**Background**

A maker of small industrial robots needs a servo motor with a toothed-belt pulley, a holding brake and a resolver to drive one arm axis. A contract manufacturer will build it. The robot maker fits it in production and sells it as a spare. Its service staff change it on site.

**Goals**

- 6,000 motors a year, at a works cost of at most €95.
- 100 W: 0.32 N m continuous at 3,000 rpm, 0.95 N m peak, speeds up to 5,000 rpm.
- Hold at least 0.4 N m with the power off.
- Calculated bearing life of 20,000 h at 3,000 rpm, with 76 N of belt pull and 39 N of thrust toward the motor.
- The motor goes in and out of the arm with its pulley fitted. Two plugs connect it.

**Constraints**

- Arm face: 46 mm bore, and four M5 holes on a 70 mm circle at the corners of a 60 mm square. Some arms use M4 screws through the plate instead, on a 62.5 mm circle, 12.5° beside each corner hole.
- Belt: T5 to ISO 17396, 6 mm wide, on 24 teeth. Its centre runs 15 ± 0.5 mm ahead of the arm face.
- Room, without the flexible leads: 90 mm behind the face, 25 mm ahead, 47 mm below the shaft axis, otherwise the 60 mm square.
- Mass: at most 1.25 kg.
- Controller: 200 V class drive; 24 V ± 10%, 0.5 A brake output; resolver input, 7 V at 10 kHz; winding temperature input. Plugs: six ways at 4.2 mm pitch and eight at 3.0 mm.
- Ambient 0 to 40 °C. The robot's covers keep dirt away, so no IP rating is needed.
- Exposed metal of the body must be earthed.
- The maker is a mid-sized motor firm with winding, machining, grinding and assembly. Its suppliers cover castings, forgings, extrusions, sheet metal, plastics, rubber, powder metal, springs, electronics and plating.

## Design

**What the belt and the arm ask of the shaft**

1. **Bearing span.** The belt pulls 15.1 mm ahead of the flange. I put the front bearing's centre 1 mm behind the flange face and the rear one at 62 mm, a span of 61 mm. The front carries 76 × 77.1 / 61 = 96 N, the rear 20 N. A rear bearing between winding and brake would raise the front load and need another wall in the body. Behind the brake it needs none, but every bore in the brake must pass it on assembly.

2. **Bearing sizes.** A spring washer of 52 N/mm, squeezed by up to 1.2 mm, loads both bearings with up to 62 N. In front, a 12 × 28 × 8 bearing rated 5.1 kN sees an equivalent load of about 177 N and lasts some 130,000 h at 3,000 rpm. One rated 1.6 kN would last about 4,100 h at that load and fail the target. At the rear that smaller type, 8 × 16 × 5, sees about 106 N: (1,600 / 106)³ million turns is 19,000 h, just short. Two shoulders and two circlips locate the front bearing; the rear one floats.

3. **Shaft.** The highest bending stress lies where the shaft steps down to 10 mm behind its collar: 20 N × 50 mm / 98 mm³ = 10 MPa. Even tripled for notches, that is far below C45's fatigue strength of about 250 MPa, so the bearings and fits set the diameters.

4. **Pulley on a short end.** Only 7 mm of shaft enters the pulley, too little for a good key. Three M3 screws draw the pulley against the shaft's end through a clamp plate. At 1.5 kN each, friction of 0.12 and a radius of 3.4 mm they hold 1.8 N m, against 0.95 N m peak. The belt flanges are 42 mm across and pass the arm's 46 mm bore with 2 mm to spare all round.

**Torque from a 60 mm square**

5. **Poles and slots.** Ten poles and twelve slots allow one coil per tooth, with short end turns. Cogging comes in 60 small steps a turn; eight poles would give 24 larger ones.

6. **Core length.** Four teeth of 90 turns lie in series per phase. With an assumed 0.9 T in the gap, a 17.5 mm bore radius and 18 mm of core, the constant is 2 × 360 × 0.93 × 0.9 × 0.0175 × 0.018 = 0.19 V s. At 0.8 A that gives 1.5 × 0.19 × 1.13 = 0.32 N m, and at 2.5 A about 1.0 N m. Copper loss, hot, is 3 × 0.8² × 7.4 Ω = 14 W.

7. **A body without a tube.** A closed tube with two end caps makes three machined body pieces. I clamp the stack between two castings instead. Sixteen square sheets, 8 mm in all, stay bare and form the body's middle. Alone they would give only 8/18 of the torque, so round sheets carry the core on, 8 mm into the bracket and 2 mm into the housing. Their rims, ground to 56 mm, also centre both castings. Four M3 × 20 screws close the body.

8. **Rotor.** Ten neodymium arcs, 2.5 mm thick, sit between ribs on a sintered yoke, under a 0.2 mm aramid band. The band is 34 mm across in a 35 mm bore. One key drives both yoke and brake hub.

**Insulation, earth and twelve wire ends**

9. **Slots.** One 0.25 mm film runs 22 mm through each slot and both 2 mm end insulators, so no joint lies inside the core. A wedge laps its lips.

10. **Connections.** Splicing twelve ends by hand means 72,000 ends a year. Each end is instead wrapped on a moulded-in pin, and a ring board joins the pins. Its tongue carries the phase socket out of the body.

11. **Earth.** Glue isolates the bare sheets from each other. A 2 × 16 spring pin cuts into each of them and into the bracket; the tie screws join bracket and housing, and the earth core has its own screw there.

**Holding with the power off**

12. **Spring brake.** A permanent-magnet brake would have less play, but its hold falls as the magnets warm. I choose six springs. Each is 11 mm free and 7.15 mm fitted, at 2.26 N/mm: 52 N in all. The lining runs from 30 to 39 mm across, so two faces at 17.25 mm mean radius and friction of 0.27 hold 0.48 N m.

13. **Release.** The springs press with 54 N when open. The coil draws 24 / 72 = 0.33 A. Hot and at 21.6 V, I estimate 150 N of pull across the new 0.15 mm gap and 75 N at 0.25 mm, where the springs still give 51 N. That is the wear limit. Armature, disc and spacers all set the gap, so all are finished to length.

**Resolver and leads**

14. **Resolver last on the shaft.** It sits behind the rear bearing, under a cover, where its zero can still be set after closing the body. Slots allow 6° each way. Five lobes give one cycle per pair of magnets. The type has no winding on the rotor.

15. **Leads under the body.** Stacking a 12.3 mm plug space behind the cover would make the motor 90.3 mm long, over the limit. A hood beneath reaches 42 mm below the axis, inside the 47 mm allowed. Every core ends in a keyed plug or the earth lug. Rubber bushes close both exits, and a cable tie behind each takes the pull.

**Making**

- Front bracket and rear housing: die-cast A380. Milling them from 60 mm blocks would work against the cost aim at 6,000 a year. Walls have draft; seats keep stock for turning. Pilot and front bearing seat are turned in one setting, as are the housing's register, brake seat and bearing seat.
- Sheets: stamped from M400-50A; the round rims are ground on the bonded stack, true to its bore.
- Yoke, brake hub and brake body: pressed from powder, which forms ribs, spline and coil groove without cutting.
- Shaft: turned from C45, milled, journals ground. Pulley: turned from S235, tooth gaps milled, flanges staked on.
- Armature and brake plate: stamped DC01, ground, nickel-plated. Friction disc: hot-pressed phenolic, faced.
- Cover and hood: moulded PBT-GF30. Winding insulators and bobbin: moulded PA6-GF30.
- Bought: bearings, circlips, wave washer, resolver, magnets, wire, sensor, plugs and screws.

**Assembly and service**

1. Fit the front bearing and its circlip in the bracket.
2. Build the rotor, with the 16 mm rear bearing on it, press it into the front bearing and fit the shaft's circlip.
3. Lower the wound stator over it on a guide and drive in the earth pin.
4. Build the brake, with a mandrel centring the disc, and screw it into the housing over the greased wave washer.
5. Slide the housing on. The bearing passes the 16.8 mm brake bore and enters its seat; turn the shaft until the spline drops in. Tighten the tie screws.
6. Plug in and fit the resolver, set its zero and close the cover.
7. Plug in the other cores, screw on the hood, then the pulley.

In the arm, the motor comes out with its mounting screws and two plugs. The hood lifts off without pulling a core.

**Check against the brief**

- Torque, 0.32 and 0.95 N m: to be tested. The estimate has no margin at 0.8 A. Iron and friction losses still have to be worked out, with the extra current and heat they need.
- 5,000 rpm: to be tested. About 120 V hot to 140 V cold between phases suits a 200 V drive.
- Hold 0.4 N m: to be tested. It needs friction of at least 0.23 with worn linings.
- Bearing life: missed by calculation with the washer at 62 N, 19,000 of 20,000 h at the rear bearing. A softer, taller washer must stay between 39 and 60 N at heights of 1.40 to 1.90 mm. Grease life in the heat is to be tested.
- Belt pull, 76 N: met for strength, 30 of 250 MPa in the shaft.
- Thrust, 39 N: met for strength, through the shaft's circlip, good for about 1.5 kN, and the bracket's shoulder. But the washer gives only 36 N at its slackest height of 1.90 mm. The rotor can then shift by the play of clips and bearing, which the softer washer must cure.
- Room: met; 78 of 90 mm behind, 20.1 of 25 mm ahead, 42 of 47 mm below the axis, otherwise inside the 60 mm square.
- Arm face and belt: met; 46 mm pilot, M5 holes on 70 mm, M4 threads on 62.5 mm, belt centre at 15.1 mm within 14.5 to 15.5 mm.
- Pulley through the bore, and two plugs: met; 42 mm through 46 mm, six ways at 4.2 mm and eight at 3.0 mm.
- Mass: met, 1.1 of 1.25 kg.
- Brake supply: current met, 0.40 of 0.5 A at 26.4 V and 0 °C; release at 21.6 V to be tested.
- Resolver and temperature inputs: 7 V at 10 kHz met by the type chosen. The robot maker must confirm that the controller reads five cycles a turn and a Pt1000.
- 0 to 40 °C ambient: to be tested. The drive stops at 130 °C in the winding.
- Earth: path provided; resistance to be tested.
- Cost: not costed; prices and labour at 6,000 a year must be summed against €95 before release. The two-casting body, pressed powder parts and ring board serve it.

One more weak spot stays open. The shut brake has about 1.3° of play: 0.15 mm at the spline's 10 mm radius and 0.15 mm at the spacers' 22 mm. Whether the arm may move that much is a question to its maker; if not, spline and notches need a closer fit. The cover has no gasket, so the motor relies on the robot's covers, as the brief allows.

design.py (build123d, millimetres) builds the pieces and their assembly, and ends with product, the parts list, where each made piece names the folder of its shop programs. Its other words: bodies: what moves as one, the first standing still; joins: how the copies of a body hold; joints: a tree, each at 0 in the pose drawn; after: joints that move first; stops: copies that meet at the end of a range; springs: their two ends; cables: drawn only; order: each copy with the way it comes from, and how far; show: about six seconds of the product at work; stands: false if it is held, hung or bolted down; mounted: what a wall, door or bench holds; beside: lies by the product; part_of: the larger machine; in_place: wound, tied or threaded where it sits; carries: the load of its use; yearly: how many are made in a year; spec: the ratings, loads, sizes and flows of such a product; drives: what moves each axis; tolerances: datums, sizes and fits that matter, by piece. Part 1 of 3:

FILE: design.py
"""Flat 100 W robot servo motor with holding brake, resolver and T5 timing pulley."""
import functools
import math

from build123d import *

# Motor pieces are built along z, which runs rearward; y is up. A name that ends in _AT is a distance behind the flange face.

# Body
FLANGE, FLANGE_T, FLANGE_CORNER = 60, 5.5, 3.2
BOLT_CIRCLE, BOLT_HOLE = 70, 5.8  # standard 60 servo flange, for M5
TAP_CIRCLE, TAP_ANGLE, TAP_DEPTH = 62.5, 57.5, 6.5  # four M4
PILOT_D, PILOT_L, NOSE_D, NOSE_L = 46, 3, 45, 6
BRACKET_L, BAND_L, HOUSING_L, COVER_L = 20, 8, 32, 18
HOUSING_AT = BRACKET_L + BAND_L
COVER_AT = HOUSING_AT + HOUSING_L
STATOR_W, HOUSING_W = 59.4, 59.7
SCALLOP, SCALLOP_R, EDGE_R = 9.45, 4, 1.5  # the corners give way to the mounting screws
TIE_X, TIE_Y, TIE_HOLE, TIE_DEPTH = 17.3, 26.3, 3.4, 7.5
LUG_L, GROOVE_R = 4.8, 3.2
BOND_PLACE, BOND_D, BOND_L, BOND_WALL = (TIE_Y, TIE_X), 2, 16, 0.4  # ISO 8752 pin that earths each bare sheet to the bracket
DRAFT, CORE_DRAFT, PIN_DRAFT, STOCK, LEAD_IN = 1, 2, 3, 0.5, 0.3
REGISTER_D, REGISTER_PLAY = 56, 0.3  # centres both castings on the stator
ROOM_D, BRACKET_FLOOR = 53.8, 5.5
BOSS_D, BOSS_END, SHOULDER_D = 34, 7.5, 24
RELIEF_D, RELIEF_FLOOR, RIB_T = 40.6, -2.5, 2.5

# Bearings: bore, outside, width, and the diameters where the rings meet
FRONT_BEARING, FRONT_BEARING_AT = (12, 28, 8, 17.1, 17.7), -3  # 6001-2Z C3, located
REAR_BEARING, REAR_BEARING_AT = (8, 16, 5, 10.6, 11), 59.5  # 688-2Z C3, sprung
BORE_GROOVE_D, BORE_GROOVE_W, BORE_CLIP_T = 29.4, 1.3, 1.2  # DIN 472 28
SHAFT_GROOVE_D, SHAFT_GROOVE_W, SHAFT_CLIP_T = 11.5, 1.1, 1  # DIN 471 12
CLIP_PLAY = 0.04  # each groove is held to its shoulder by the flank that carries, so that the clip always enters
BORE_GROOVE_AT, SHAFT_GROOVE_AT = FRONT_BEARING_AT - BORE_CLIP_T - CLIP_PLAY, FRONT_BEARING_AT - SHAFT_CLIP_T - CLIP_PLAY
BALL_SHARE, RACE_PLAY = 0.25, 0.03
JOURNAL_PRESS = 0.005  # the middle of k5; the bearings' C3 clearance takes it up
WAVE_OD, WAVE_ID, WAVE_T, WAVE_H = 15.7, 11.7, 0.25, 1.4
WAVE_TURNS, WAVE_CRESTS, WAVE_GAP = 3, 3.5, 0.02

# Stator: 12 slots with 90 turns on each tooth; round sheets carry the core on inside both castings
SLOTS, SHEET, FRONT_SHEETS, REAR_SHEETS, END_SHEET_D = 12, 0.5, 16, 4, 55.99  # the rim is the middle of h6, ground true to the bore on the bonded stack
BAND_SHEETS = round(BAND_L / SHEET)  # sheets are sorted so that each step of the stack holds 0.15
CORE_AT, CORE_L = BRACKET_L - FRONT_SHEETS * SHEET, (FRONT_SHEETS + BAND_SHEETS + REAR_SHEETS) * SHEET
STATOR_BORE, TOOTH_W, TIP_AT_R, TIP_W, YOKE_R, SLOT_FLOOR_R, FIRST_TOOTH = 35, 4.4, 18.7, 7.8, 24.8, 25.35, 165
FILM, LINER_LIP = 0.25, 0.2  # one liner runs through each slot and both insulators; its lips pass the tooth tips, and a wedge laps them
CAP_D, CAP_BORE, CAP_T, CAP_H, GUARD_W, LINER_DRAFT = 52.6, 35.6, 2, 5.2, 7, 0.5
LINER_L = CORE_L + 2 * CAP_T
NEEDLE_LANE, END_BUILD, COIL_PLAY, WIRE_D = 1.6, 2.8, 0.15, 0.33  # the lane stays free between two coils, for a needle of 1.2
TERMINAL_D, TERMINAL_L, TERMINAL_R, TERMINAL_GRIP, WRAP_L = 1, 6, 16.8, 2.4, 1.1  # each end of the wire is wrapped and soldered on a pin
STUD_D, STUD_CLEAR, TERMINAL_NECK = 2.8, 1, 0.7  # the studs are moulded round the necks of these pins, and stand behind the rotor
KEY_LUG_W, KEY_LUG_T, KEY_LUG_H, KEY_LUG_R, KEY_LUG_PLAY, KEY_LUG_ANGLES = 2.4, 1.2, 2.8, 25.5, 0.2, (105, 225, 315)  # they lead the board onto the pins, one way only
BOARD_OD, BOARD_ID, BOARD_T, BOARD_AT, TERMINAL_HOLE, SOCKET_HOLE = 52, 25, 1.6, CORE_AT + CORE_L + CAP_H, 1.4, 0.95  # the XA family's holes, for posts 0.64 square
TONGUE_W, TONGUE_HEAD, PHASE_SOCKET_R = 8, (10.8, 6.8), 33.6  # the board reaches out into the hood
SENSOR_R, SENSOR_W, SENSOR_AT, SENSOR_END_R, SENSOR_BEND = 21.9, 2.2, 24, 28, 2.4  # it lies in the lowest slot, against both coils
SENSOR_LEAD_AT, SENSOR_SOCKET_AT = CORE_AT + CORE_L + CAP_T + 1.3, 29.5

# Rotor: 10 poles, whose arc keeps cogging under 2% of the rated torque
POLES, YOKE_D, MAGNET_T, MAGNET_ARC, BAND_T = 10, 28.6, 2.5, 28, 0.2
YOKE_RIB_W, YOKE_RIB_H = 1.9, 0.8
SEAT_D, SEAT_PRESS, SEAT_END, COLLAR_D, NECK_D, TAIL_NECK_D = 10, 0.02, 42.7, 16, 9.4, 7.9
KEY_W, KEY_L, KEY_AT, KEY_SINK, KEY_RISE, KEY_PLAY = 3, 16, 30, 1.8, 1.4, 0.1  # DIN 6885 A 3 x 3
SHAFT_FRONT, SHAFT_END, PULLEY_SEAT_END, SLIP = -13.5, 71.7, -5.5, 0.03
STUB_D, STUB_FLAT, STUB_PLAY, END_THREAD_L = 6, 2.5, 0.01, 7.5

# Brake: 0.48 N m, opened by 24 V; the rear bearing passes through its bores on the shaft
BRAKE_D, BRAKE_PLAY, BRAKE_END, BRAKE_BODY_L, BRAKE_BORE = 50, 0.12, 59, 12.6, 16.8
POLE_D, WINDOW_D, WINDOW_L, LEAD_SLOT_W, LEAD_SLOT_Y = 25, 39, 10, 12, 18.4
BRAKE_CIRCLE, AIR_GAP, ARMATURE_T, DISC_T, PLATE_T = 44.3, 0.15, 2.8, 2.2, 1.8  # armature, disc and plate are finished on both faces, since they set the gap
BRAKE_BODY_AT = BRAKE_END - BRAKE_BODY_L
ARMATURE_AT = BRAKE_BODY_AT - AIR_GAP - ARMATURE_T
DISC_AT = ARMATURE_AT - DISC_T
PLATE_AT = DISC_AT - PLATE_T
ARMATURE_BORE, PLATE_D, PLATE_BORE = 17, 50.4, 28
DISC_D, LINING_BORE, DISC_RELIEF, DISC_BOSS_D, DISC_BOSS_L, DISC_LEAD = 39, 30, 0.3, 25, 2.2, 0.9  # the spacers keep a loose disc within reach of the hub's lead-in
SPLINE_D, SPLINE_TEETH, SPLINE_ANGLE, SPLINE_PLAY = 20, 16, 20, 0.15
HUB_SPLINE, DISC_SPLINE = (18.4, 21.2), (18.9, 21.8)  # least and largest diameter
HUB_LEAD, HUB_LAND, BORE_LEAD = 0.5, 0.15, 0.5
SPACER_D, SPACER_L, NOTCH_W, SMALL_HOLE = 4.5, BRAKE_BODY_AT - DISC_AT, 4.65, 2.7
SPRINGS, SPRING_D, SPRING_WIRE, SPRING_COILS, SPRING_FREE = 6, 3.3, 0.45, 8, 11
POCKET_D, POCKET_L, BRAKE_THREAD_L = 3.5, 7, 6.5
SPACER_ANGLES, MOUNT_ANGLES = (90, 210, 330), (45, 135, 225, 315)
BOBBIN_T, BOBBIN_L, BOBBIN_PLAY, BOBBIN_LUG_W, BOBBIN_LUG_R, BRAKE_SOCKET_R = 0.9, 9.6, 0.1, 8, 24.5, 19.6
BOBBIN_AT = BRAKE_BODY_AT + WINDOW_L - BOBBIN_L

# Resolver: variable reluctance, 14 poles round a rotor with a lobe for each pair of magnets
RESOLVER_AT, RESOLVER_L, RESOLVER_D, RESOLVER_BORE, RESOLVER_POLES = 68, 4, 46, 23.5, 14
RESOLVER_ROOT_D, RESOLVER_CAP_D, RESOLVER_CIRCLE, RESOLVER_TRIM = 32, 34, 40.4, 6
LOBES, LOBE_R, LOBE_RISE, RESOLVER_PLAY = POLES // 2, 10.8, 0.55, 0.02
BLOCK_W, BLOCK_H, RESOLVER_SOCKET_R = 13, 2, 22.3
POST_ANGLES, POST_CIRCLE, POST_D, POST_LIP, POST_THREAD_L = (90, 200, 340), 42, 8, 1.5, 5.5

# Rear of the housing, and the cover
SPIGOT_D, SPIGOT_L, REAR_BOSS_D, REAR_BOSS_L, LIP_BORE, BRAKE_SEAT_L = 54.2, 3.5, 22, 7.4, 11.5, 2.5
PAD_Y, PAD_RISE = STATOR_W / 2, 0.7  # the hood's seat is milled flush with the stator
GATEWAY_W, GATEWAY_END = 9, 39.5  # open to the front, so that the housing slides over the board's tongue
WAY_W, WAY_AT, WAY_END, WAY_FLOOR, WAY_R = 11, 46, 57.5, 22, 3.2  # window for the plugs of brake and resolver
DUCT_W, DUCT_H, DUCT_Y, DUCT_L = 13, 4, 22.5, 5  # passes the resolver's plug through the floor
COVER_D, COVER_WALL, COVER_R, COVER_DRAFT = 58.6, 2, 2.8, 1
EAR_W, EAR_H, EAR_T, TAB_W, TAB_T = 58.8, 39.8, 4, 27.4, 1.2
EAR_X, EAR_Y, EAR_HOLE, EAR_THREAD_L = 26.7, 16.9, 2.3, 5
LABEL_L, LABEL_W, LABEL_T, LABEL_R, LABEL_AT, LABEL_DROP = 39, 16, 0.1, 2.5, 40.5, 2

# Cable hood: built with z up, y rearward and its origin under the flange face
HOOD_W, HOOD_H, HOOD_WALL, HOOD_FRONT, HOOD_RAKE, HOOD_DRAFT, HOOD_R = 27.4, 11.3, 1.8, 14, 2.9, 2, 2.5
GASKET_T, GASKET_W, GASKET_R, GASKET_GAP = 1.5, 3, 1, 1  # the hood's posts leave it this gap
HOOD_SCREWS, HOOD_POST_D, HOOD_RECESS_D, HOOD_RECESS_L = ((8, 32.7), (-8, 50)), 5.2, 5.4, 2.1
EARTH_SCREW = (-7.7, 32.7)
PAD_Z = HOOD_H + GASKET_GAP
AXIS_Z = PAD_Z + PAD_Y
CABLE_Z, POWER_X, SIGNAL_Y, POWER_D, SIGNAL_D = 6.5, 0, 51, 6.6, 5.2
BUSH_WALL, BUSH_LIP, BUSH_LIP_T, BOOT_L, BUSH_SQUEEZE = 1.5, 1.2, 1.5, 3, 0.3
STRAP_W, STRAP_T, BUCKLE_W, BUCKLE_H = 1.8, 0.9, 3.4, 2.8  # a cable tie behind each bush takes the pull

# Pulley: T5, 24 teeth, for a 6 mm belt; built from its front face
PULLEY_AT, PULLEY_L, TEETH, TEETH_D, TEETH_W = -20.1, 13.6, 24, 37.35, 7.6
GAP_DEPTH, GAP_ANGLE, TIP_R = 1.95, 25, 0.6
GAP_R = 1.05  # round root
GUIDE_D, GUIDE_T, GUIDE_SEAT_D, GUIDE_PLAY, STAKE_D, STAKE_T = 42, 0.8, 30.5, 0.1, 31.4, 0.4
TEETH_AT = STAKE_T + GUIDE_T
RIM_L = TEETH_W + 2 * TEETH_AT
PULLEY_HUB_D, RECESS_D, RECESS_L, RECESS_R = 26, 25.2, 4.3, 1.5
SPANNER_HOLE, SPANNER_CIRCLE, PULLEY_TURN = 3.5, 18, 103
CLAMP_D, CLAMP_T, CLAMP_CIRCLE, CLAMP_HOLE = 12.6, 1, 6.8, 3.2

# Plugs: columns, pitch, length, width, height, depth of the cavities, contact diameter
POWER_PLUG = (3, 4.2, 24, 13.8, 9.6, 10, 2.4)  # 4.2 mm crimp family, 6 ways
SIGNAL_PLUG = (4, 3, 16.9, 12.85, 6.85, 6.5, 1.6)  # 3.0 mm crimp family, 8 ways
POWER_PLUG_PLACE = Plane((-60, -13, 79), x_dir=(-0.48, -0.79, -0.35), z_dir=(0.43, -0.57, 0.7))
SIGNAL_PLUG_PLACE = Plane((-82.2, -59.3, 16.9), x_dir=(0, 0.68, -0.73), z_dir=(-0.96, 0.2, 0.19))
POWER_SLEEVE, SIGNAL_SLEEVE, SLEEVE_T = ((-70, 53, 40.5), (-75, 24, 44.5)), ((-3.6, -72.8, 10.4), (-33, -69.4, 9.4)), 0.4
POWER_BUNDLE, SIGNAL_BUNDLE, SLEEVE_STEP = 5.4, 3.8, 0.55  # a sleeve shrinks onto the cores where the jacket ends, at this share of its length
KEYED_WAYS, WAY_CHAMFER = (0, 1, 5), 0.9  # cavities of the power plug with two cut corners
SPARE_SCREWS, SPARE_WASHERS = ((69.5, 78), (79, 78)), ((69, 68.3), (80, 68.3))

# Keyed sockets inside, heat-resistant types with the sizes of these families: ways, pitch, width, thickness, height
PHASE_SOCKET = (3, 2.5, 10, 6.4, 7.6)  # XA family
BRAKE_SOCKET = (2, 2, 5.9, 4.5, 6)  # PH family
RESOLVER_SOCKET = (6, 1.5, 10.5, 3.5, 4.5)  # ZH family
SENSOR_SOCKET = (2, 1.25, 4.3, 3.5, 6.5)  # 1.25 mm crimp family, wire to wire
SHROUD, SOCKET_FLOOR, PLUG_PROUD, PLUG_PLAY, PLUG_KEY_W, CONTACT_D, CONTACT_PROUD = 0.55, 1.5, 2, 0.1, 1.2, 0.6, 1

# Screws: thread, head diameter, head height, key
CAP_M3, CAP_M4, BUTTON_M25 = (3, 5.5, 3, 2.5), (4, 7, 4, 3), (2.5, 4.7, 1.5, 1.5)
PAN_M2, PAN_M25, PAN_M3 = (2, 4, 1.6), (2.5, 5, 2.1), (3, 5.6, 2.4)
LOCK_OD, LOCK_ID, LOCK_T = 6, 3.4, 0.8  # DIN 127 B M3, pressed flat
LUG_T, LUG_RING, LUG_BARREL, LUG_REACH = 0.8, 5.5, 3.2, 9.5

ON_FLOOR = (Align.CENTER, Align.CENTER, Align.MIN)


def slope(length, degrees):
    return length * math.tan(math.radians(degrees))


def polar(radius, degrees):
    return radius * math.cos(math.radians(degrees)), radius * math.sin(math.radians(degrees))


def turned(points, degrees):
    c, s = polar(1, degrees)
    return [(x * c - y * s, x * s + y * c, *r) for x, y, *r in points]


def fourfold(quarter):
    """A closed outline from its upper right quarter."""
    half = quarter + [(-x, y, *r) for x, y, *r in reversed(quarter)]
    return half + turned(half, 180)


def on_circle(diameter, angles):
    return [polar(diameter / 2, a) for a in angles]


def shape(points, plane=Plane.XY):
    """A sketch through corners (x, y) or (x, y, radius)."""
    with BuildSketch(plane) as sketch:
        Polygon(*[p[:2] for p in points], align=None)
        for x, y, *radius in points:
            if radius:
                fillet(sketch.vertices().sort_by_distance((x, y, 0))[0], radius[0])
    return sketch.sketch


def section(points):
    """Half a section (radius, z), to be revolved."""
    return shape(points, Plane.XZ)


def drafted(points, start, end):
    """A prism that narrows from z = start to z = end, as it leaves the die."""
    with BuildPart() as prism:
        extrude(shape(points, Plane.XY.offset(start)), end - start)
        draft(prism.faces().sort_by(Axis.Z)[1:-1], Plane.XY.offset(start), DRAFT)
    return prism.part


def body_outline(width, inset=0):
    half, wall, edge = width / 2 - inset, width / 2 - SCALLOP - inset, EDGE_R - inset
    return fourfold([(half, wall, edge), (wall, wall, SCALLOP_R + inset), (wall, half, edge)])


def grooved_outline(inset):
    """The housing behind its lugs, with a groove for each tie screw."""
    half, wall, edge = HOUSING_W / 2 - inset, HOUSING_W / 2 - SCALLOP - inset, EDGE_R - inset
    rib, floor = TIE_X - GROOVE_R, TIE_Y - GROOVE_R
    return fourfold([(half, wall, edge), (wall + 1.7, wall, 2.5), (wall - 0.5, floor, 1.8), (rib, floor, GROOVE_R), (rib, half, edge)])


def padded(points):
    """That outline with stock on its underside, for the hood's seat."""
    low = min(p[1] for p in points)
    return [(x, y - PAD_RISE * math.isclose(y, low), *r) for x, y, *r in points]


TIE_PLACES = fourfold([(TIE_X, TIE_Y)])
EAR_PLACES = fourfold([(EAR_X, EAR_Y)])
BOLT_PLACES = on_circle(BOLT_CIRCLE, range(45, 360, 90))
TAP_PLACES = on_circle(TAP_CIRCLE, [TAP_ANGLE + a for a in range(0, 360, 90)])
CLAMP_PLACES = on_circle(CLAMP_CIRCLE, [PULLEY_TURN + a for a in range(0, 360, 120)])
SPANNER_PLACES = on_circle(SPANNER_CIRCLE, (PULLEY_TURN, PULLEY_TURN + 180))
SPACER_PLACES = on_circle(BRAKE_CIRCLE, SPACER_ANGLES)
MOUNT_PLACES = on_circle(BRAKE_CIRCLE, MOUNT_ANGLES)
SPRING_PLACES = on_circle(BRAKE_CIRCLE, range(0, 360, 360 // SPRINGS))
POST_PLACES = on_circle(RESOLVER_CIRCLE, POST_ANGLES)
TOOTH_ANGLES = range(FIRST_TOOTH, FIRST_TOOTH + 360, 360 // SLOTS)
TERMINAL_PLACES = on_circle(2 * TERMINAL_R, TOOTH_ANGLES)

# thread: pitch, tap drill
THREADS = {2: (0.4, 1.6), 2.5: (0.45, 2.05), 3: (0.5, 2.5), 4: (0.7, 3.3)}
DRILL_POINT = 140


def drilled_depth(d, depth):
    """The full diameter of a tap drill runs 2.5 pitches past the thread."""
    return round(depth + 2.5 * THREADS[d][0], 1)


def tapped(d, depth):
    """A blind thread from z = 0 down, with the drill's point."""
    core, deep = THREADS[d][1] / 2, drilled_depth(d, depth)
    with BuildPart() as hole:
        revolve(section([(0, 0), (d / 2, 0), (d / 2, -depth), (core, -depth), (core, -deep), (0, -deep - slope(core, 90 - DRILL_POINT / 2))]), Axis.Z)
    return hole.part


def from_front(z, places):
    """Places for holes that are drilled toward +z."""
    return [Location((x, y, z), (180, 0, 0)) for x, y in places]


def from_rear(z, places):
    return [Location((x, y, z)) for x, y in places]


def contacts(size):
    return [(k - (size[0] - 1) / 2) * size[1] for k in range(size[0])]


def socket(size):
    """Stands on z = 0 and is open toward +z; one wall has a slot for the plug's key."""
    wide, thick, high = size[2:]
    with BuildPart() as shroud:
        with BuildSketch():
            Rectangle(wide, thick)
            with Locations(*[(x, 0) for x in contacts(size)]):
                Circle(CONTACT_D / 2, mode=Mode.SUBTRACT)
        extrude(amount=high)
        with BuildSketch(Plane.XY.offset(SOCKET_FLOOR)):
            Rectangle(wide - 2 * SHROUD, thick - 2 * SHROUD)
            Rectangle(PLUG_KEY_W + PLUG_PLAY, thick, align=(Align.CENTER, Align.MIN))
        extrude(amount=high, mode=Mode.SUBTRACT)
    return shroud.part


def inner_plug(size):
    """As it sits in that socket; its crimped contacts grip the pins."""
    wide, thick, high = size[2:]
    wall = 2 * SHROUD + PLUG_PLAY
    with BuildPart() as plug:
        with BuildSketch(Plane.XY.offset(SOCKET_FLOOR)):
            Rectangle(wide - wall, thick - wall)
            Rectangle(PLUG_KEY_W, thick / 2, align=(Align.CENTER, Align.MIN))
            with Locations(*[(x, 0) for x in contacts(size)]):
                Circle(CONTACT_D / 2, mode=Mode.SUBTRACT)
        extrude(amount=high - SOCKET_FLOOR)
        with Locations((0, 0, high)):
            Box(wide, thick - wall, PLUG_PROUD, align=ON_FLOOR)
    return plug.part


def socket_pin(size, tail):
    """Its tail stands out under the socket."""
    with BuildPart() as pin:
        with Locations((0, 0, -tail)):
            Cylinder(CONTACT_D / 2, tail + size[4] - CONTACT_PROUD, align=ON_FLOOR)
    return pin.part


# ---------------------------------------------------------------- castings

BEARING_END = FRONT_BEARING_AT + FRONT_BEARING[2]
BOND_DEPTH = BOND_L - BAND_L + 0.5
NOSE_CONTOUR = [(NOSE_D / 2 - 0.7, -NOSE_L), (NOSE_D / 2, -NOSE_L + 0.7), (NOSE_D / 2, -PILOT_L), (PILOT_D / 2, -PILOT_L + 0.5), (PILOT_D / 2, 0)]
FRONT_SEAT_CONTOUR = [(FRONT_BEARING[1] / 2 + LEAD_IN, -NOSE_L), (FRONT_BEARING[1] / 2, -NOSE_L + LEAD_IN), (FRONT_BEARING[1] / 2, BEARING_END), (SHOULDER_D / 2 - 1, BEARING_END)]


def register(sheets):
    """The bore that takes so many round sheets, from the casting's face at 0."""
    depth = sheets * SHEET + REGISTER_PLAY
    return [(REGISTER_D / 2 + LEAD_IN, 0), (REGISTER_D / 2, LEAD_IN), (REGISTER_D / 2, depth), (ROOM_D / 2 - 1, depth)]


FRONT_REGISTER, REAR_REGISTER = [(r, BRACKET_L - z) for r, z in register(FRONT_SHEETS)], register(REAR_SHEETS)


@functools.cache
def bracket_casting():
    """The die parts at the flange face."""
    face, end, tip = -STOCK, BRACKET_L + STOCK, -NOSE_L - STOCK
    half, room, seat = FLANGE / 2, ROOM_D / 2, FRONT_BEARING[1] / 2 - STOCK
    with BuildPart() as casting:
        add(drafted(fourfold([(half, half - FLANGE_CORNER), (half - FLANGE_CORNER, half)]), face, FLANGE_T))
        add(drafted(body_outline(FLANGE, slope(FLANGE_T + STOCK, DRAFT)), FLANGE_T, end))
        revolve(section([(0, face), (0, tip), (PILOT_D / 2 + STOCK - slope(NOSE_L, PIN_DRAFT), tip), (PILOT_D / 2 + STOCK, face)]), Axis.Z)
        # room for the end turns, round the bearing boss and a relief behind the nose
        relief, boss, mouth, ledge = RELIEF_D / 2, BOSS_D / 2, REGISTER_D / 2 - 0.3, FRONT_REGISTER[-1][1] + STOCK
        revolve(section([(0, end), (0, BOSS_END), (boss - slope(BOSS_END - RELIEF_FLOOR, PIN_DRAFT), BOSS_END, 0.8), (boss, RELIEF_FLOOR, 1), (relief - slope(BRACKET_FLOOR - RELIEF_FLOOR, PIN_DRAFT), RELIEF_FLOOR, 1),
                         (relief, BRACKET_FLOOR, 0.8), (room - slope(ledge - BRACKET_FLOOR, CORE_DRAFT), BRACKET_FLOOR, 1.5), (room, ledge), (mouth - slope(end - ledge, CORE_DRAFT), ledge), (mouth, end)]), Axis.Z, mode=Mode.SUBTRACT)
        with BuildSketch(Plane.XY.offset(RELIEF_FLOOR - 1)):
            with PolarLocations((relief + boss) / 2, 4, 45):
                Rectangle(relief - boss + 3, RIB_T + 0.5)
        extrude(amount=BRACKET_FLOOR - RELIEF_FLOOR, taper=PIN_DRAFT)
        # cored bearing bore
        step = BEARING_END - STOCK
        revolve(section([(0, tip), (seat + 0.2, tip), (seat + 0.2 - slope(step - tip, PIN_DRAFT), step), (SHOULDER_D / 2, step), (SHOULDER_D / 2 + slope(BOSS_END - step, PIN_DRAFT), BOSS_END), (0, BOSS_END)]), Axis.Z, mode=Mode.SUBTRACT)
    return casting.part


@functools.cache
def make_front_bracket():
    with BuildPart() as bracket:
        add(bracket_casting())
        # flange face, pilot and bearing seat in one setting
        revolve(section([(FLANGE, 0), (FLANGE, -NOSE_L - 1), (0, -NOSE_L - 1), (0, -NOSE_L), *NOSE_CONTOUR]), Axis.Z, mode=Mode.SUBTRACT)
        revolve(section([(0, BEARING_END), (0, -NOSE_L), *FRONT_SEAT_CONTOUR[:-1]]), Axis.Z, mode=Mode.SUBTRACT)
        with Locations((0, 0, BORE_GROOVE_AT)):
            Cylinder(BORE_GROOVE_D / 2, BORE_GROOVE_W, align=ON_FLOOR, mode=Mode.SUBTRACT)
        # rear face and register
        revolve(section([(FLANGE, BRACKET_L + 1), (FLANGE, BRACKET_L), *FRONT_REGISTER[:-1], (0, FRONT_REGISTER[-1][1]), (0, BRACKET_L + 1)]), Axis.Z, mode=Mode.SUBTRACT)
        with Locations(*from_front(0, BOLT_PLACES)):
            CounterSinkHole(BOLT_HOLE / 2, BOLT_HOLE / 2 + LEAD_IN, FLANGE_T + 1, 90)
        with Locations(*from_front(0, TAP_PLACES)):
            add(tapped(4, TAP_DEPTH), mode=Mode.SUBTRACT)
        with Locations(*from_rear(BRACKET_L, TIE_PLACES)):
            add(tapped(3, TIE_DEPTH), mode=Mode.SUBTRACT)
        with Locations((*BOND_PLACE, BRACKET_L)):
            CounterSinkHole(BOND_D / 2, BOND_D / 2 + LEAD_IN, BOND_DEPTH, 90)
    return bracket.part


# The housing is built from its front face.
HOUSING_FLOOR = BRAKE_END - HOUSING_AT
WAVE_SEAT = REAR_BEARING_AT + REAR_BEARING[2] + WAVE_H - HOUSING_AT
POST_SEAT, DECK = RESOLVER_AT - HOUSING_AT, HOUSING_L + SPIGOT_L
SPIGOT_CONTOUR = [(SPIGOT_D / 2 - 0.5, DECK), (SPIGOT_D / 2, DECK - 0.5), (SPIGOT_D / 2, HOUSING_L)]
BRAKE_SEAT_CONTOUR = [(BRAKE_D / 2 + 0.5, HOUSING_FLOOR - BRAKE_SEAT_L - 0.1), (BRAKE_D / 2, HOUSING_FLOOR - BRAKE_SEAT_L + 0.4), (BRAKE_D / 2, HOUSING_FLOOR)]
REAR_SEAT_CONTOUR = [(REAR_BEARING[1] / 2 + 0.5, HOUSING_FLOOR), (REAR_BEARING[1] / 2, HOUSING_FLOOR + 0.5), (REAR_BEARING[1] / 2, WAVE_SEAT), (LIP_BORE / 2 - 0.3, WAVE_SEAT)]
POST_CONTOUR = [(RESOLVER_D / 2 + LEAD_IN, POST_SEAT + POST_LIP), (RESOLVER_D / 2, POST_SEAT + POST_LIP - LEAD_IN), (RESOLVER_D / 2, POST_SEAT), (RESOLVER_ROOT_D / 2, POST_SEAT)]
PAD_THREADS = [(-x, s - HOUSING_AT, 2.5) for x, s in HOOD_SCREWS] + [(-EARTH_SCREW[0], EARTH_SCREW[1] - HOUSING_AT, 3)]


@functools.cache
def housing_casting():
    """The die parts at the front face."""
    face, floor, top = -STOCK, HOUSING_FLOOR - STOCK, HOUSING_L + REAR_BOSS_L
    room, step, seat, lip = ROOM_D / 2, HOUSING_FLOOR - BRAKE_SEAT_L, REAR_BEARING[1] / 2 - 0.3, WAVE_SEAT - STOCK
    end, spigot = HOUSING_L + STOCK, SPIGOT_D / 2 + STOCK
    with BuildPart() as casting:
        add(drafted(padded(body_outline(HOUSING_W)), face, LUG_L))
        add(drafted(padded(grooved_outline(slope(LUG_L + STOCK, DRAFT))), LUG_L, end))
        # spigot for the cover, bearing boss, and posts for the resolver
        revolve(section([(0, end), (spigot, end), (spigot - 0.15, DECK), (REAR_BOSS_D / 2 + 0.2, DECK, 1), (REAR_BOSS_D / 2, top, 0.8), (0, top)]), Axis.Z)
        post = POST_SEAT + POST_LIP - DECK
        with Locations(*from_rear(DECK, on_circle(POST_CIRCLE, POST_ANGLES))):
            Cone(POST_D / 2, POST_D / 2 - slope(post, CORE_DRAFT), post, align=ON_FLOOR)
        # room for the brake, and the cored bearing bore
        revolve(section([(0, face), (room, face), (room - slope(step - face, CORE_DRAFT), step, 0.8), (BRAKE_D / 2 - STOCK, step), (BRAKE_D / 2 - STOCK - 0.2, floor, 0.8),
                         (seat, floor), (seat - slope(lip - floor, 4), lip), (LIP_BORE / 2, lip), (LIP_BORE / 2 + 0.2, top), (0, top)]), Axis.Z, mode=Mode.SUBTRACT)
    return casting.part


@functools.cache
def make_rear_housing():
    with BuildPart() as housing:
        add(housing_casting())
        # cover's seat, spigot and resolver's seat in one setting
        revolve(section([(FLANGE, HOUSING_L), (FLANGE, DECK), *SPIGOT_CONTOUR]), Axis.Z, mode=Mode.SUBTRACT)
        revolve(section([(0, POST_SEAT + POST_LIP), *POST_CONTOUR[:-1], (0, POST_SEAT)]), Axis.Z, mode=Mode.SUBTRACT)
        # front face, register, brake seat and bearing seat in one setting, held on that spigot
        revolve(section([(0, -1), (FLANGE, -1), (FLANGE, 0), *REAR_REGISTER[:-1], (0, REAR_REGISTER[-1][1])]), Axis.Z, mode=Mode.SUBTRACT)
        revolve(section([(0, BRAKE_SEAT_CONTOUR[0][1]), *BRAKE_SEAT_CONTOUR, *REAR_SEAT_CONTOUR[:-1], (0, WAVE_SEAT)]), Axis.Z, mode=Mode.SUBTRACT)
        with Locations(*from_front(0, TIE_PLACES)):
            Hole(TIE_HOLE / 2, LUG_L + 1)
        with Locations(*from_rear(DECK, MOUNT_PLACES)):
            Hole(SMALL_HOLE / 2, DECK - HOUSING_FLOOR + 1)
        with Locations(*from_rear(HOUSING_L, EAR_PLACES)):
            add(tapped(2, EAR_THREAD_L), mode=Mode.SUBTRACT)
        with Locations(*from_rear(POST_SEAT, POST_PLACES)):
            add(tapped(2.5, POST_THREAD_L), mode=Mode.SUBTRACT)
        # seat of the hood, ways for tongue and plugs, and threads for hood and earth
        with BuildSketch(Plane.XZ.offset(PAD_Y)):
            Rectangle(FLANGE, 3 * HOUSING_L)
        extrude(amount=2, mode=Mode.SUBTRACT)
        with BuildSketch(Plane.XZ.offset(WAY_FLOOR)):
            with Locations((0, WAY_AT - HOUSING_AT)):
                RectangleRounded(WAY_W, WAY_END - WAY_AT, WAY_R, align=(Align.CENTER, Align.MIN))
            RectangleRounded(GATEWAY_W, 2 * (GATEWAY_END - HOUSING_AT), WAY_R)
        extrude(amount=PAD_Y - WAY_FLOOR, mode=Mode.SUBTRACT)
        with BuildSketch(Plane.XY.offset(DECK)):
            with Locations((0, -DUCT_Y)):
                SlotOverall(DUCT_W, DUCT_H)
        extrude(amount=-DUCT_L, mode=Mode.SUBTRACT)
        with BuildSketch(Plane.XZ.offset(PAD_Y)):
            for x, z, d in PAD_THREADS:
                with Locations((x, z)):
                    Circle(d / 2)
        extrude(amount=WAY_FLOOR - PAD_Y, mode=Mode.SUBTRACT)
    return housing.part


# ---------------------------------------------------------------- stator

HALF_PITCH = 180 / SLOTS
SLOT_ANGLES = [a + HALF_PITCH for a in TOOTH_ANGLES]


def slot_side(inset=0):
    """The corners from a tooth's tip to the slot's floor; the tooth lies along x, the slot beside it."""
    tip, flank, yoke, (along, across) = TIP_AT_R + inset, TOOTH_W / 2 + inset, YOKE_R - inset, polar(1, HALF_PITCH)
    return [(tip, flank), (yoke, flank), (yoke, (SLOT_FLOOR_R - inset - yoke * along) / across)]


def both_sides(side):
    """That side and its mirror image, turned so that the slot lies along x."""
    side = turned(side, -HALF_PITCH)
    return side + [(x, -y, *r) for x, y, *r in reversed(side)]


def slot_outline():
    """A slot, with its mouth open into the bore."""
    mouth = STATOR_BORE / 2 - 1
    return both_sides([(mouth, TIP_W / 2 - slope(TIP_AT_R - mouth, HALF_PITCH)), (TIP_AT_R, TIP_W / 2), *slot_side()])


def slots():
    with BuildSketch() as pattern:
        with PolarLocations(0, SLOTS, SLOT_ANGLES[0]):
            add(shape(slot_outline()))
    return pattern.sketch


def make_frame_lamination():
    with BuildPart() as sheet:
        with BuildSketch():
            add(shape(body_outline(STATOR_W)))
            Circle(STATOR_BORE / 2, mode=Mode.SUBTRACT)
            add(slots(), mode=Mode.SUBTRACT)
            with Locations(*TIE_PLACES):
                Circle(TIE_HOLE / 2, mode=Mode.SUBTRACT)
            with Locations(BOND_PLACE):
                Circle(BOND_D / 2, mode=Mode.SUBTRACT)
        extrude(amount=SHEET)
    return sheet.part


def make_end_lamination():
    with BuildPart() as sheet:
        with BuildSketch():
            Circle(END_SHEET_D / 2)
            Circle(STATOR_BORE / 2, mode=Mode.SUBTRACT)
            add(slots(), mode=Mode.SUBTRACT)
        extrude(amount=SHEET)
    return sheet.part


def liner_face(inset):
    """The liner's outside or inside, from lip to lip; it is folded to an inside radius of one film."""
    return both_sides([(TIP_AT_R + inset, TIP_W / 2 + LINER_LIP), *[(*p, 2 * FILM - inset) for p in slot_side(inset)]])


def wedge_face(inset):
    """The wedge's outside or inside; it lies on both lips."""
    tip = TIP_AT_R + 2 * FILM - inset
    first, last = both_sides([(tip, TOOTH_W / 2 + 2 * FILM)])
    return [first, (tip / polar(1, HALF_PITCH)[0], 0, 2 * FILM - inset), last]


def folded_film(face):
    with BuildPart() as film:
        extrude(shape(face(0) + face(FILM)[::-1]), LINER_L, dir=(0, 0, 1))
    return film.part


def make_slot_liner():
    return folded_film(liner_face)


def make_slot_wedge():
    return folded_film(wedge_face)


@functools.cache
def make_insulator():
    """Covers the stack's end, which lies on z = 0; the slot liners stand through it and locate it."""
    rise, floor = CAP_H - CAP_T, both_sides(slot_side()[-1:])
    with BuildPart() as cap:
        with BuildSketch():
            Circle(CAP_D / 2)
            Circle(CAP_BORE / 2, mode=Mode.SUBTRACT)
            add(slots(), mode=Mode.SUBTRACT)
        extrude(amount=CAP_T)
        # rim and guards, between which the end turns lie
        with BuildSketch(Plane.XY.offset(CAP_T)):
            Circle(CAP_D / 2)
            add(shape([p for a in SLOT_ANGLES for p in turned(floor, a)]), mode=Mode.SUBTRACT)
            with PolarLocations(CAP_BORE / 2, SLOTS, FIRST_TOOTH):
                Rectangle(TIP_AT_R - CAP_BORE / 2, GUARD_W, align=(Align.MIN, Align.CENTER))
        extrude(amount=rise, taper=LINER_DRAFT)
    return cap.part


STUD_TOP = CAP_H - WRAP_L
TERMINAL_SEATS = from_rear(STUD_TOP - TERMINAL_GRIP, TERMINAL_PLACES)


def make_terminal_pin():
    with BuildPart() as pin:
        Cylinder(TERMINAL_D / 2, TERMINAL_L, align=ON_FLOOR)
        chamfer(pin.edges().filter_by(GeomType.CIRCLE), LEAD_IN)
        with Locations((0, 0, TERMINAL_GRIP / 3)):
            add(ring(2 * TERMINAL_D, TERMINAL_NECK, TERMINAL_GRIP / 3), mode=Mode.SUBTRACT)
    return pin.part


@functools.cache
def terminal_cap():
    """The rear insulator, which also carries the pins and the board."""
    with BuildPart() as stud:
        with BuildSketch(Plane.XY.offset(STUD_CLEAR)):
            RectangleRounded(STUD_D + 0.4, STUD_D, 0.8)
        extrude(amount=STUD_TOP - STUD_CLEAR)
        draft(stud.faces().sort_by(Axis.Z)[1:-1], Plane.XY.offset(STUD_CLEAR), LINER_DRAFT)
    with BuildPart() as cap:
        add(make_insulator())
        # studs, and ways for the wire through the guards
        with PolarLocations(TERMINAL_R + 0.2, SLOTS, FIRST_TOOTH):
            add(stud.part)
        with BuildSketch(Plane.XY.offset(STUD_TOP)):
            with PolarLocations(CAP_BORE / 2, SLOTS, FIRST_TOOTH):
                Rectangle(STUD_D, STUD_D / 2)
        extrude(amount=WRAP_L, mode=Mode.SUBTRACT)
        # way for the sensor's sleeve
        with Locations((0, -CAP_D / 2, CAP_T)):
            Box(NEEDLE_LANE + 0.6, 4, CAP_H, align=ON_FLOOR, mode=Mode.SUBTRACT)
        # pointed lugs that centre and clock the board
        for angle in KEY_LUG_ANGLES:
            with BuildSketch(Plane.XY.offset(CAP_H)):
                with Locations(polar(KEY_LUG_R, angle)):
                    Rectangle(KEY_LUG_T, KEY_LUG_W, rotation=angle)
            extrude(amount=KEY_LUG_H, taper=LINER_DRAFT)
        chamfer([e for e in cap.edges().group_by(Axis.Z)[-1] if e.length < KEY_LUG_T], 0.7)
    return cap.part


def make_terminal_insulator():
    pin = make_terminal_pin()
    with BuildPart() as cap:
        add(terminal_cap())
        with Locations(*TERMINAL_SEATS):
            add(pin, mode=Mode.SUBTRACT)
    return cap.part


def make_stator_coil():
    """One wire on two teeth beside the slot along x, about the middle of the stack; each end is wrapped on its tooth's pin."""
    wide, tip, yoke, wrap = TOOTH_W + 2 * FILM, TIP_AT_R + 2 * FILM, YOKE_R - FILM - COIL_PLAY, CORE_L / 2 + STUD_TOP
    at_tip, at_yoke = [slope(x, HALF_PITCH) - NEEDLE_LANE / 2 / polar(1, HALF_PITCH)[0] - wide / 2 for x in (tip, yoke)]
    with BuildPart() as one:
        with BuildSketch(Plane.YZ.offset(tip)):
            RectangleRounded(wide + 2 * at_tip, LINER_L + 2 * at_tip, at_tip)
        with BuildSketch(Plane.YZ.offset(yoke)):
            RectangleRounded(wide + 2 * at_yoke, LINER_L + 2 * END_BUILD, END_BUILD)
        loft(ruled=True)
        Box(2 * YOKE_R, wide, LINER_L, mode=Mode.SUBTRACT)
        with Locations((TERMINAL_R, 0, wrap)):
            Box(yoke - 1 - TERMINAL_R, WIRE_D, WIRE_D, align=(Align.MIN, Align.CENTER, Align.MIN))
            Cylinder(TERMINAL_D / 2 + WIRE_D, 3 * WIRE_D, align=ON_FLOOR)
            Hole(TERMINAL_D / 2, WRAP_L)
    with BuildPart() as coil:
        with Locations(Rot(0, 0, -HALF_PITCH), Rot(0, 0, HALF_PITCH)):
            add(one.part)
        with Locations(((tip + yoke) / 2, 0, -LINER_L / 2)):  # the wire crosses from tooth to tooth
            Box(WIRE_D, 2 * NEEDLE_LANE, WIRE_D)
    return coil.part


def make_connection_board():
    """Joins opposite coils in series and the three phases in a star, and carries the phase socket on its tongue."""
    with BuildPart() as board:
        with BuildSketch() as outline:
            Circle(BOARD_OD / 2)
            Rectangle(TONGUE_W, PHASE_SOCKET_R, align=(Align.CENTER, Align.MAX))
            with Locations((0, -PHASE_SOCKET_R)):
                Rectangle(*TONGUE_HEAD)
            for angle in KEY_LUG_ANGLES:
                with Locations(polar(KEY_LUG_R, angle)):
                    Rectangle(KEY_LUG_T + 1.4, KEY_LUG_W + KEY_LUG_PLAY, rotation=angle, mode=Mode.SUBTRACT)
            fillet([v for v in outline.vertices() if v.Y < -BOARD_OD / 2 + 1 or math.hypot(v.X, v.Y) < KEY_LUG_R], 0.6)
            Circle(BOARD_ID / 2, mode=Mode.SUBTRACT)
            with Locations(*TERMINAL_PLACES):
                Circle(TERMINAL_HOLE / 2, mode=Mode.SUBTRACT)
            with Locations(*[(x, -PHASE_SOCKET_R) for x in contacts(PHASE_SOCKET)]):
                Circle(SOCKET_HOLE / 2, mode=Mode.SUBTRACT)
        extrude(amount=BOARD_T)
    return board.part


def make_winding_sensor():
    """The chip lies deep in the slot; its double sleeve runs on unbroken to outside the rim. Built from the flange face."""
    half = SENSOR_W / 2
    with BuildPart() as sensor:
        outline = [(SENSOR_R - half, SENSOR_AT, 0.8), (SENSOR_R + half, SENSOR_AT, 0.8), (SENSOR_R + half, SENSOR_LEAD_AT - half, SENSOR_BEND - half),
                   (SENSOR_END_R, SENSOR_LEAD_AT - half), (SENSOR_END_R, SENSOR_LEAD_AT + half), (SENSOR_R - half, SENSOR_LEAD_AT + half, SENSOR_BEND + half)]
        extrude(shape([(-r, *rest) for r, *rest in outline], Plane.YZ), NEEDLE_LANE / 2, both=True)
    return sensor.part


# ---------------------------------------------------------------- rotor

def shaft_contour(spare=0):
    """From the pulley's end to the resolver's; spare stays on the journals for grinding."""
    pulley, front, seat = (FRONT_BEARING[0] - SLIP) / 2 + spare, (FRONT_BEARING[0] + JOURNAL_PRESS) / 2 + spare, (SEAT_D + SEAT_PRESS) / 2 + spare
    collar, neck, rear, tail, stub = COLLAR_D / 2, NECK_D / 2, (REAR_BEARING[0] + JOURNAL_PRESS) / 2 + spare, TAIL_NECK_D / 2, (STUB_D - STUB_PLAY) / 2 + spare
    rear_end = REAR_BEARING_AT + REAR_BEARING[2]
    return [(pulley - 0.5, SHAFT_FRONT), (pulley, SHAFT_FRONT + 0.5), (pulley, PULLEY_SEAT_END), (front, PULLEY_SEAT_END + 0.3), (front, BEARING_END),
            (collar - LEAD_IN, BEARING_END), (collar, BEARING_END + LEAD_IN), (collar, CORE_AT - LEAD_IN), (collar - LEAD_IN, CORE_AT), (seat, CORE_AT), (seat, SEAT_END), (neck, SEAT_END + 1),
            (neck, REAR_BEARING_AT), (rear, REAR_BEARING_AT), (rear, rear_end), (tail, rear_end + 0.5), (tail, RESOLVER_AT), (stub, RESOLVER_AT), (stub, SHAFT_END - LEAD_IN), (stub - LEAD_IN, SHAFT_END)]


def make_shaft():
    with BuildPart() as shaft:
        revolve(section([(0, SHAFT_FRONT), *shaft_contour(), (0, SHAFT_END)]), Axis.Z)
        with BuildSketch(Plane.XY.offset(SHAFT_GROOVE_AT)):
            Circle(COLLAR_D / 2)
            Circle(SHAFT_GROOVE_D / 2, mode=Mode.SUBTRACT)
        extrude(amount=SHAFT_GROOVE_W, mode=Mode.SUBTRACT)
        with BuildSketch(Plane.XZ.offset(KEY_SINK - SEAT_D / 2)):
            with Locations((0, KEY_AT)):
                SlotOverall(KEY_L, KEY_W, rotation=90)
        extrude(amount=-KEY_W, mode=Mode.SUBTRACT)
        # flat that clocks the resolver to the magnets
        with Locations((0, STUB_FLAT, RESOLVER_AT)):
            Box(STUB_D, 1, RESOLVER_L, align=(Align.CENTER, Align.MIN, Align.MIN), mode=Mode.SUBTRACT)
        with Locations(*from_front(SHAFT_FRONT, CLAMP_PLACES), (0, 0, SHAFT_END)):
            add(tapped(3, END_THREAD_L), mode=Mode.SUBTRACT)
    return shaft.part


def keyed_bore(diameter):
    with BuildSketch() as bore:
        Circle(diameter / 2)
        RectangleRounded(KEY_W + KEY_PLAY, SEAT_D / 2 + KEY_RISE, 0.2, align=(Align.CENTER, Align.MIN))
    return bore.sketch


def yoke_outline():
    """A disc with a rib between each two magnets."""
    with BuildSketch() as outline:
        Circle(YOKE_D / 2)
        with PolarLocations(YOKE_D / 2, POLES, 180 / POLES):
            RectangleRounded(2 * YOKE_RIB_H, YOKE_RIB_W, 0.3)
    return outline.sketch


def spline_outline(diameters=HUB_SPLINE, play=0):
    """The brake hub's teeth, or the room for them in the disc."""
    root, tip = [d / 2 for d in diameters]
    foot, top = [(r, (math.pi * SPLINE_D / SPLINE_TEETH / 2 + play) / 2 - slope(r - SPLINE_D / 2, SPLINE_ANGLE)) for r in (root - 0.5, tip)]
    with BuildSketch() as outline:
        Circle(root)
        with PolarLocations(0, SPLINE_TEETH):
            add(shape([(foot[0], -foot[1]), (top[0], -top[1], 0.2), (*top, 0.2), foot]))
    return outline.sketch


HUB_AT = CORE_AT + CORE_L
HUB_L = SEAT_END - HUB_AT


def make_rotor_yoke(bore=SEAT_D):
    with BuildPart() as yoke:
        extrude(yoke_outline(), CORE_L)
        extrude(keyed_bore(bore), CORE_L, mode=Mode.SUBTRACT)
        Cone(SEAT_D / 2 + BORE_LEAD, SEAT_D / 2, BORE_LEAD, align=ON_FLOOR, mode=Mode.SUBTRACT)
    return yoke.part


def make_magnet():
    with BuildPart() as magnet:
        with BuildSketch(Plane.XZ.rotated((0, 0, -MAGNET_ARC / 2))):
            with Locations((YOKE_D / 2, 0)):
                Rectangle(MAGNET_T, CORE_L, align=(Align.MIN, Align.MIN))
        revolve(axis=Axis.Z, revolution_arc=MAGNET_ARC)
    return magnet.part


def ring(outside, inside, length):
    with BuildPart() as tube:
        with BuildSketch():
            Circle(outside / 2)
            Circle(inside / 2, mode=Mode.SUBTRACT)
        extrude(amount=length)
    return tube.part


def make_rotor_band():
    return ring(YOKE_D + 2 * (MAGNET_T + BAND_T), YOKE_D + 2 * MAGNET_T, CORE_L)


def make_key():
    with BuildPart() as key:
        with BuildSketch():
            SlotOverall(KEY_L, KEY_W)
        extrude(amount=KEY_W)
    return key.part


# ---------------------------------------------------------------- brake

def make_brake_hub(bore=SEAT_D):
    with BuildPart() as hub:
        extrude(spline_outline(), HUB_L - HUB_LEAD)
        # pointed teeth lead into the disc, behind a land for the punch
        for z, inset in ((HUB_L - HUB_LEAD, HUB_LAND), (HUB_L, HUB_LAND + HUB_LEAD)):
            with BuildSketch(Plane.XY.offset(z)):
                add(spline_outline([d - 2 * inset for d in HUB_SPLINE], -2 * inset))
        loft(ruled=True)
        extrude(keyed_bore(bore), HUB_L, mode=Mode.SUBTRACT)
        Cone(SEAT_D / 2 + BORE_LEAD, SEAT_D / 2, BORE_LEAD, align=ON_FLOOR, mode=Mode.SUBTRACT)
    return hub.part


def make_friction_disc(spare=0):
    """Only its rim bears; the boss lengthens the spline toward the rotor. spare stays on both faces for turning."""
    rim, lining, boss, bore = DISC_D / 2, LINING_BORE / 2, DISC_BOSS_D / 2, DISC_SPLINE[0] / 2
    with BuildPart() as disc:
        revolve(section([(bore - 0.5, -DISC_BOSS_L + DISC_LEAD + 0.5), (bore + DISC_LEAD, -DISC_BOSS_L), (boss - 0.2, -DISC_BOSS_L), (boss, DISC_RELIEF, 0.5), (lining - DISC_RELIEF, DISC_RELIEF),
                         (lining + spare, -spare), (rim, -spare), (rim, DISC_T + spare), (lining + spare, DISC_T + spare), (lining - DISC_RELIEF, DISC_T - DISC_RELIEF), (bore - 0.5, DISC_T - DISC_RELIEF)]), Axis.Z)
        extrude(spline_outline(DISC_SPLINE, SPLINE_PLAY), DISC_T + DISC_BOSS_L, both=True, mode=Mode.SUBTRACT)
    return disc.part


def brake_outline():
    """Its slot holds the brake's socket and passes the resolver's plug."""
    with BuildSketch() as outline:
        Circle((BRAKE_D - BRAKE_PLAY) / 2)
        with Locations((0, -LEAD_SLOT_Y)):
            Rectangle(LEAD_SLOT_W, BRAKE_D, align=(Align.CENTER, Align.MAX), mode=Mode.SUBTRACT)
    return outline.sketch


def brake_pot(spare=0):
    """z = 0 is the pole face; spare stays on it for grinding."""
    with BuildPart() as pot:
        with BuildSketch(Plane.XY.offset(-spare)):
            add(brake_outline())
            Circle(BRAKE_BORE / 2, mode=Mode.SUBTRACT)
        extrude(amount=BRAKE_BODY_L + spare)
        with BuildSketch():
            Circle(WINDOW_D / 2)
            Circle(POLE_D / 2, mode=Mode.SUBTRACT)
        extrude(amount=WINDOW_L, both=True, mode=Mode.SUBTRACT)
    return pot.part


def make_brake_body():
    with BuildPart() as body:
        add(brake_pot())
        with Locations(*SPRING_PLACES):
            Cylinder(POCKET_D / 2, POCKET_L, align=ON_FLOOR, mode=Mode.SUBTRACT)
        with Locations(*from_front(0, SPACER_PLACES), *from_rear(BRAKE_BODY_L, MOUNT_PLACES)):
            add(tapped(2.5, BRAKE_THREAD_L), mode=Mode.SUBTRACT)
    return body.part

def make_armature():
    with BuildPart() as armature:
        with BuildSketch():
            Circle(BRAKE_D / 2)
            Circle(ARMATURE_BORE / 2, mode=Mode.SUBTRACT)
            with PolarLocations(BRAKE_CIRCLE / 2 + NOTCH_W / 2, len(SPACER_ANGLES), SPACER_ANGLES[0]):
                SlotCenterToCenter(NOTCH_W, NOTCH_W, mode=Mode.SUBTRACT)
        extrude(amount=ARMATURE_T)
    return armature.part


def make_brake_plate():
    with BuildPart() as plate:
        add(ring(PLATE_D, PLATE_BORE, PLATE_T))
        with Locations(*SPACER_PLACES):
            Hole(SMALL_HOLE / 2)
    return plate.part


def make_brake_spacer():
    return ring(SPACER_D, SMALL_HOLE, SPACER_L)


def make_brake_spring():
    return ring(SPRING_D, SPRING_D - 2 * SPRING_WIRE, POCKET_L + AIR_GAP)


BOBBIN_BORE, BOBBIN_D = POLE_D + 2 * BOBBIN_PLAY, WINDOW_D - 2 * BOBBIN_PLAY
BARREL_D, BARREL_FILLET, BRAKE_COIL_D = BOBBIN_BORE + 2 * BOBBIN_T, BOBBIN_T / 2, BOBBIN_D - 0.6


def bobbin_bore():
    return [(BOBBIN_BORE / 2 + slope(BOBBIN_L, LINER_DRAFT), 0), (BOBBIN_BORE / 2, BOBBIN_L)]


def make_brake_bobbin():
    cheek = slope((BOBBIN_D - BARREL_D) / 2, LINER_DRAFT)
    with BuildPart() as bobbin:
        revolve(section([*bobbin_bore(), (BOBBIN_D / 2, BOBBIN_L), (BOBBIN_D / 2, BOBBIN_L - BOBBIN_T + cheek), (BARREL_D / 2, BOBBIN_L - BOBBIN_T, BARREL_FILLET),
                         (BARREL_D / 2, BOBBIN_T, BARREL_FILLET), (BOBBIN_D / 2, BOBBIN_T - cheek), (BOBBIN_D / 2, 0)]), Axis.Z)
        # lug for the socket
        with BuildSketch():
            Rectangle(BOBBIN_LUG_W, BOBBIN_LUG_R, align=(Align.CENTER, Align.MAX))
            Circle(BOBBIN_D / 2 - 0.2, mode=Mode.SUBTRACT)
        extrude(amount=BOBBIN_T)
    return bobbin.part


def make_brake_coil():
    """Both ends of the wire are wrapped on the socket's pins."""
    with BuildPart() as coil:
        add(ring(BRAKE_COIL_D, BARREL_D, BOBBIN_L - 2 * BOBBIN_T))
        fillet(coil.edges().filter_by(GeomType.CIRCLE).sort_by(SortBy.RADIUS)[:2], BARREL_FILLET)
        with BuildSketch(Plane.XZ.offset(BRAKE_SOCKET_R)):
            with Locations(*[(x, BRAKE_SOCKET[3] / 2) for x in contacts(BRAKE_SOCKET)]):
                Circle(CONTACT_D)
        extrude(amount=BRAKE_COIL_D / 2 - 1 - BRAKE_SOCKET_R)
    return coil.part


# ---------------------------------------------------------------- resolver

RESOLVER_SOCKET_PLACE = Location((0, -RESOLVER_SOCKET_R, RESOLVER_SOCKET[4]), (180, 0, 0))  # open toward the duct
RESOLVER_TOOTH_W, RESOLVER_TIP_T, RESOLVER_TIP_W, RESOLVER_CAP_T, RESOLVER_BUILD = 2, 0.8, 3.8, 0.8, 1.3


def make_resolver_core():
    with BuildPart() as core:
        with BuildSketch():
            Circle((RESOLVER_D - RESOLVER_PLAY) / 2)
            with Locations((0, -RESOLVER_SOCKET_R)):
                Rectangle(*RESOLVER_SOCKET[2:4], mode=Mode.SUBTRACT)
            Circle(RESOLVER_ROOT_D / 2, mode=Mode.SUBTRACT)
            with PolarLocations((RESOLVER_ROOT_D + RESOLVER_BORE) / 4, RESOLVER_POLES, 90):
                Rectangle((RESOLVER_ROOT_D - RESOLVER_BORE) / 2 + 0.4, RESOLVER_TOOTH_W)
            with PolarLocations(RESOLVER_BORE / 2, RESOLVER_POLES, 90):
                Rectangle(2 * RESOLVER_TIP_T, RESOLVER_TIP_W)
            Circle(RESOLVER_BORE / 2, mode=Mode.SUBTRACT)
            for angle in POST_ANGLES:  # slots in which the zero is set
                SlotArc(Edge.make_circle(RESOLVER_CIRCLE / 2, start_angle=angle - RESOLVER_TRIM, end_angle=angle + RESOLVER_TRIM), SMALL_HOLE, mode=Mode.SUBTRACT)
        extrude(amount=RESOLVER_L)
    return core.part


def make_resolver_caps():
    """Insulating caps on both faces, and the terminal block with its socket."""
    with BuildPart() as caps:
        with BuildSketch(Plane.XY.offset(-RESOLVER_CAP_T), Plane.XY.offset(RESOLVER_L)):
            Circle(RESOLVER_CAP_D / 2)
            Circle(RESOLVER_ROOT_D / 2, mode=Mode.SUBTRACT)
            with PolarLocations((RESOLVER_ROOT_D + RESOLVER_BORE) / 4 + 0.3, RESOLVER_POLES, 90):
                Rectangle((RESOLVER_ROOT_D - RESOLVER_BORE) / 2, RESOLVER_TOOTH_W)
        extrude(amount=RESOLVER_CAP_T)
        with BuildSketch(Plane.XY.offset(RESOLVER_L)):
            with Locations((0, -RESOLVER_ROOT_D / 2 - 0.3)):
                Rectangle(BLOCK_W, RESOLVER_SOCKET_R + RESOLVER_SOCKET[3] / 2 - RESOLVER_ROOT_D / 2, align=(Align.CENTER, Align.MAX))
            with Locations(*[(x, -RESOLVER_SOCKET_R) for x in contacts(RESOLVER_SOCKET)]):
                Circle(CONTACT_D / 2, mode=Mode.SUBTRACT)
        extrude(amount=BLOCK_H)
        with Locations(RESOLVER_SOCKET_PLACE):
            add(socket(RESOLVER_SOCKET))
        # the front cap reaches the socket's rim
        with Locations((0, -RESOLVER_ROOT_D / 2 - 0.3, 0)):
            Box(RESOLVER_SOCKET[2] / 2, RESOLVER_SOCKET_R - RESOLVER_SOCKET[3] / 2 + SHROUD - RESOLVER_ROOT_D / 2 - 0.3, RESOLVER_CAP_T, align=(Align.CENTER, Align.MAX, Align.MAX))
    return caps.part


def make_resolver_winding():
    """Exciting, sine and cosine turns on each pole, their crossovers, and the socket's six pins."""
    inner, outer = RESOLVER_BORE / 2 + RESOLVER_TIP_T + 0.3, RESOLVER_ROOT_D / 2 - 0.4
    long, run = RESOLVER_L + 2 * RESOLVER_CAP_T, RESOLVER_L + BLOCK_H
    with BuildPart() as pole:
        with BuildSketch(Plane.YZ.offset(inner)):
            with Locations((0, RESOLVER_L / 2)):
                RectangleRounded(RESOLVER_TOOTH_W + 2 * RESOLVER_BUILD, long + 2 * RESOLVER_BUILD, RESOLVER_BUILD)
                Rectangle(RESOLVER_TOOTH_W, long, mode=Mode.SUBTRACT)
        extrude(amount=outer - inner)
    with BuildPart() as winding:
        with PolarLocations(0, RESOLVER_POLES, 90):
            add(pole.part)
        with Locations((0, 0, run - CONTACT_D)):
            add(ring(2 * outer - 0.6, 2 * outer - 2.6, 2 * CONTACT_D))
        for x in contacts(RESOLVER_SOCKET):
            start = math.sqrt((outer - 0.8) ** 2 - x**2)
            with Locations((x, -start, run)):
                Box(WIRE_D, RESOLVER_SOCKET_R - start, WIRE_D, align=(Align.CENTER, Align.MAX, Align.MIN))
            with Locations(RESOLVER_SOCKET_PLACE * Pos(x, 0)):
                add(socket_pin(RESOLVER_SOCKET, run + CONTACT_PROUD - RESOLVER_SOCKET[4]))
    return winding.part


def make_resolver_rotor():
    with BuildPart() as rotor:
        with BuildSketch():
            with BuildLine():
                Spline(*[polar(LOBE_R + LOBE_RISE * math.cos(math.radians(LOBES * a)), a) for a in range(0, 360, 12)], periodic=True)
            make_face()
            with BuildSketch(mode=Mode.SUBTRACT):
                Circle(STUB_D / 2)
                with Locations((0, STUB_FLAT + SLIP)):
                    Rectangle(STUB_D, 1, align=(Align.CENTER, Align.MIN), mode=Mode.SUBTRACT)
        extrude(amount=RESOLVER_L)
    return rotor.part
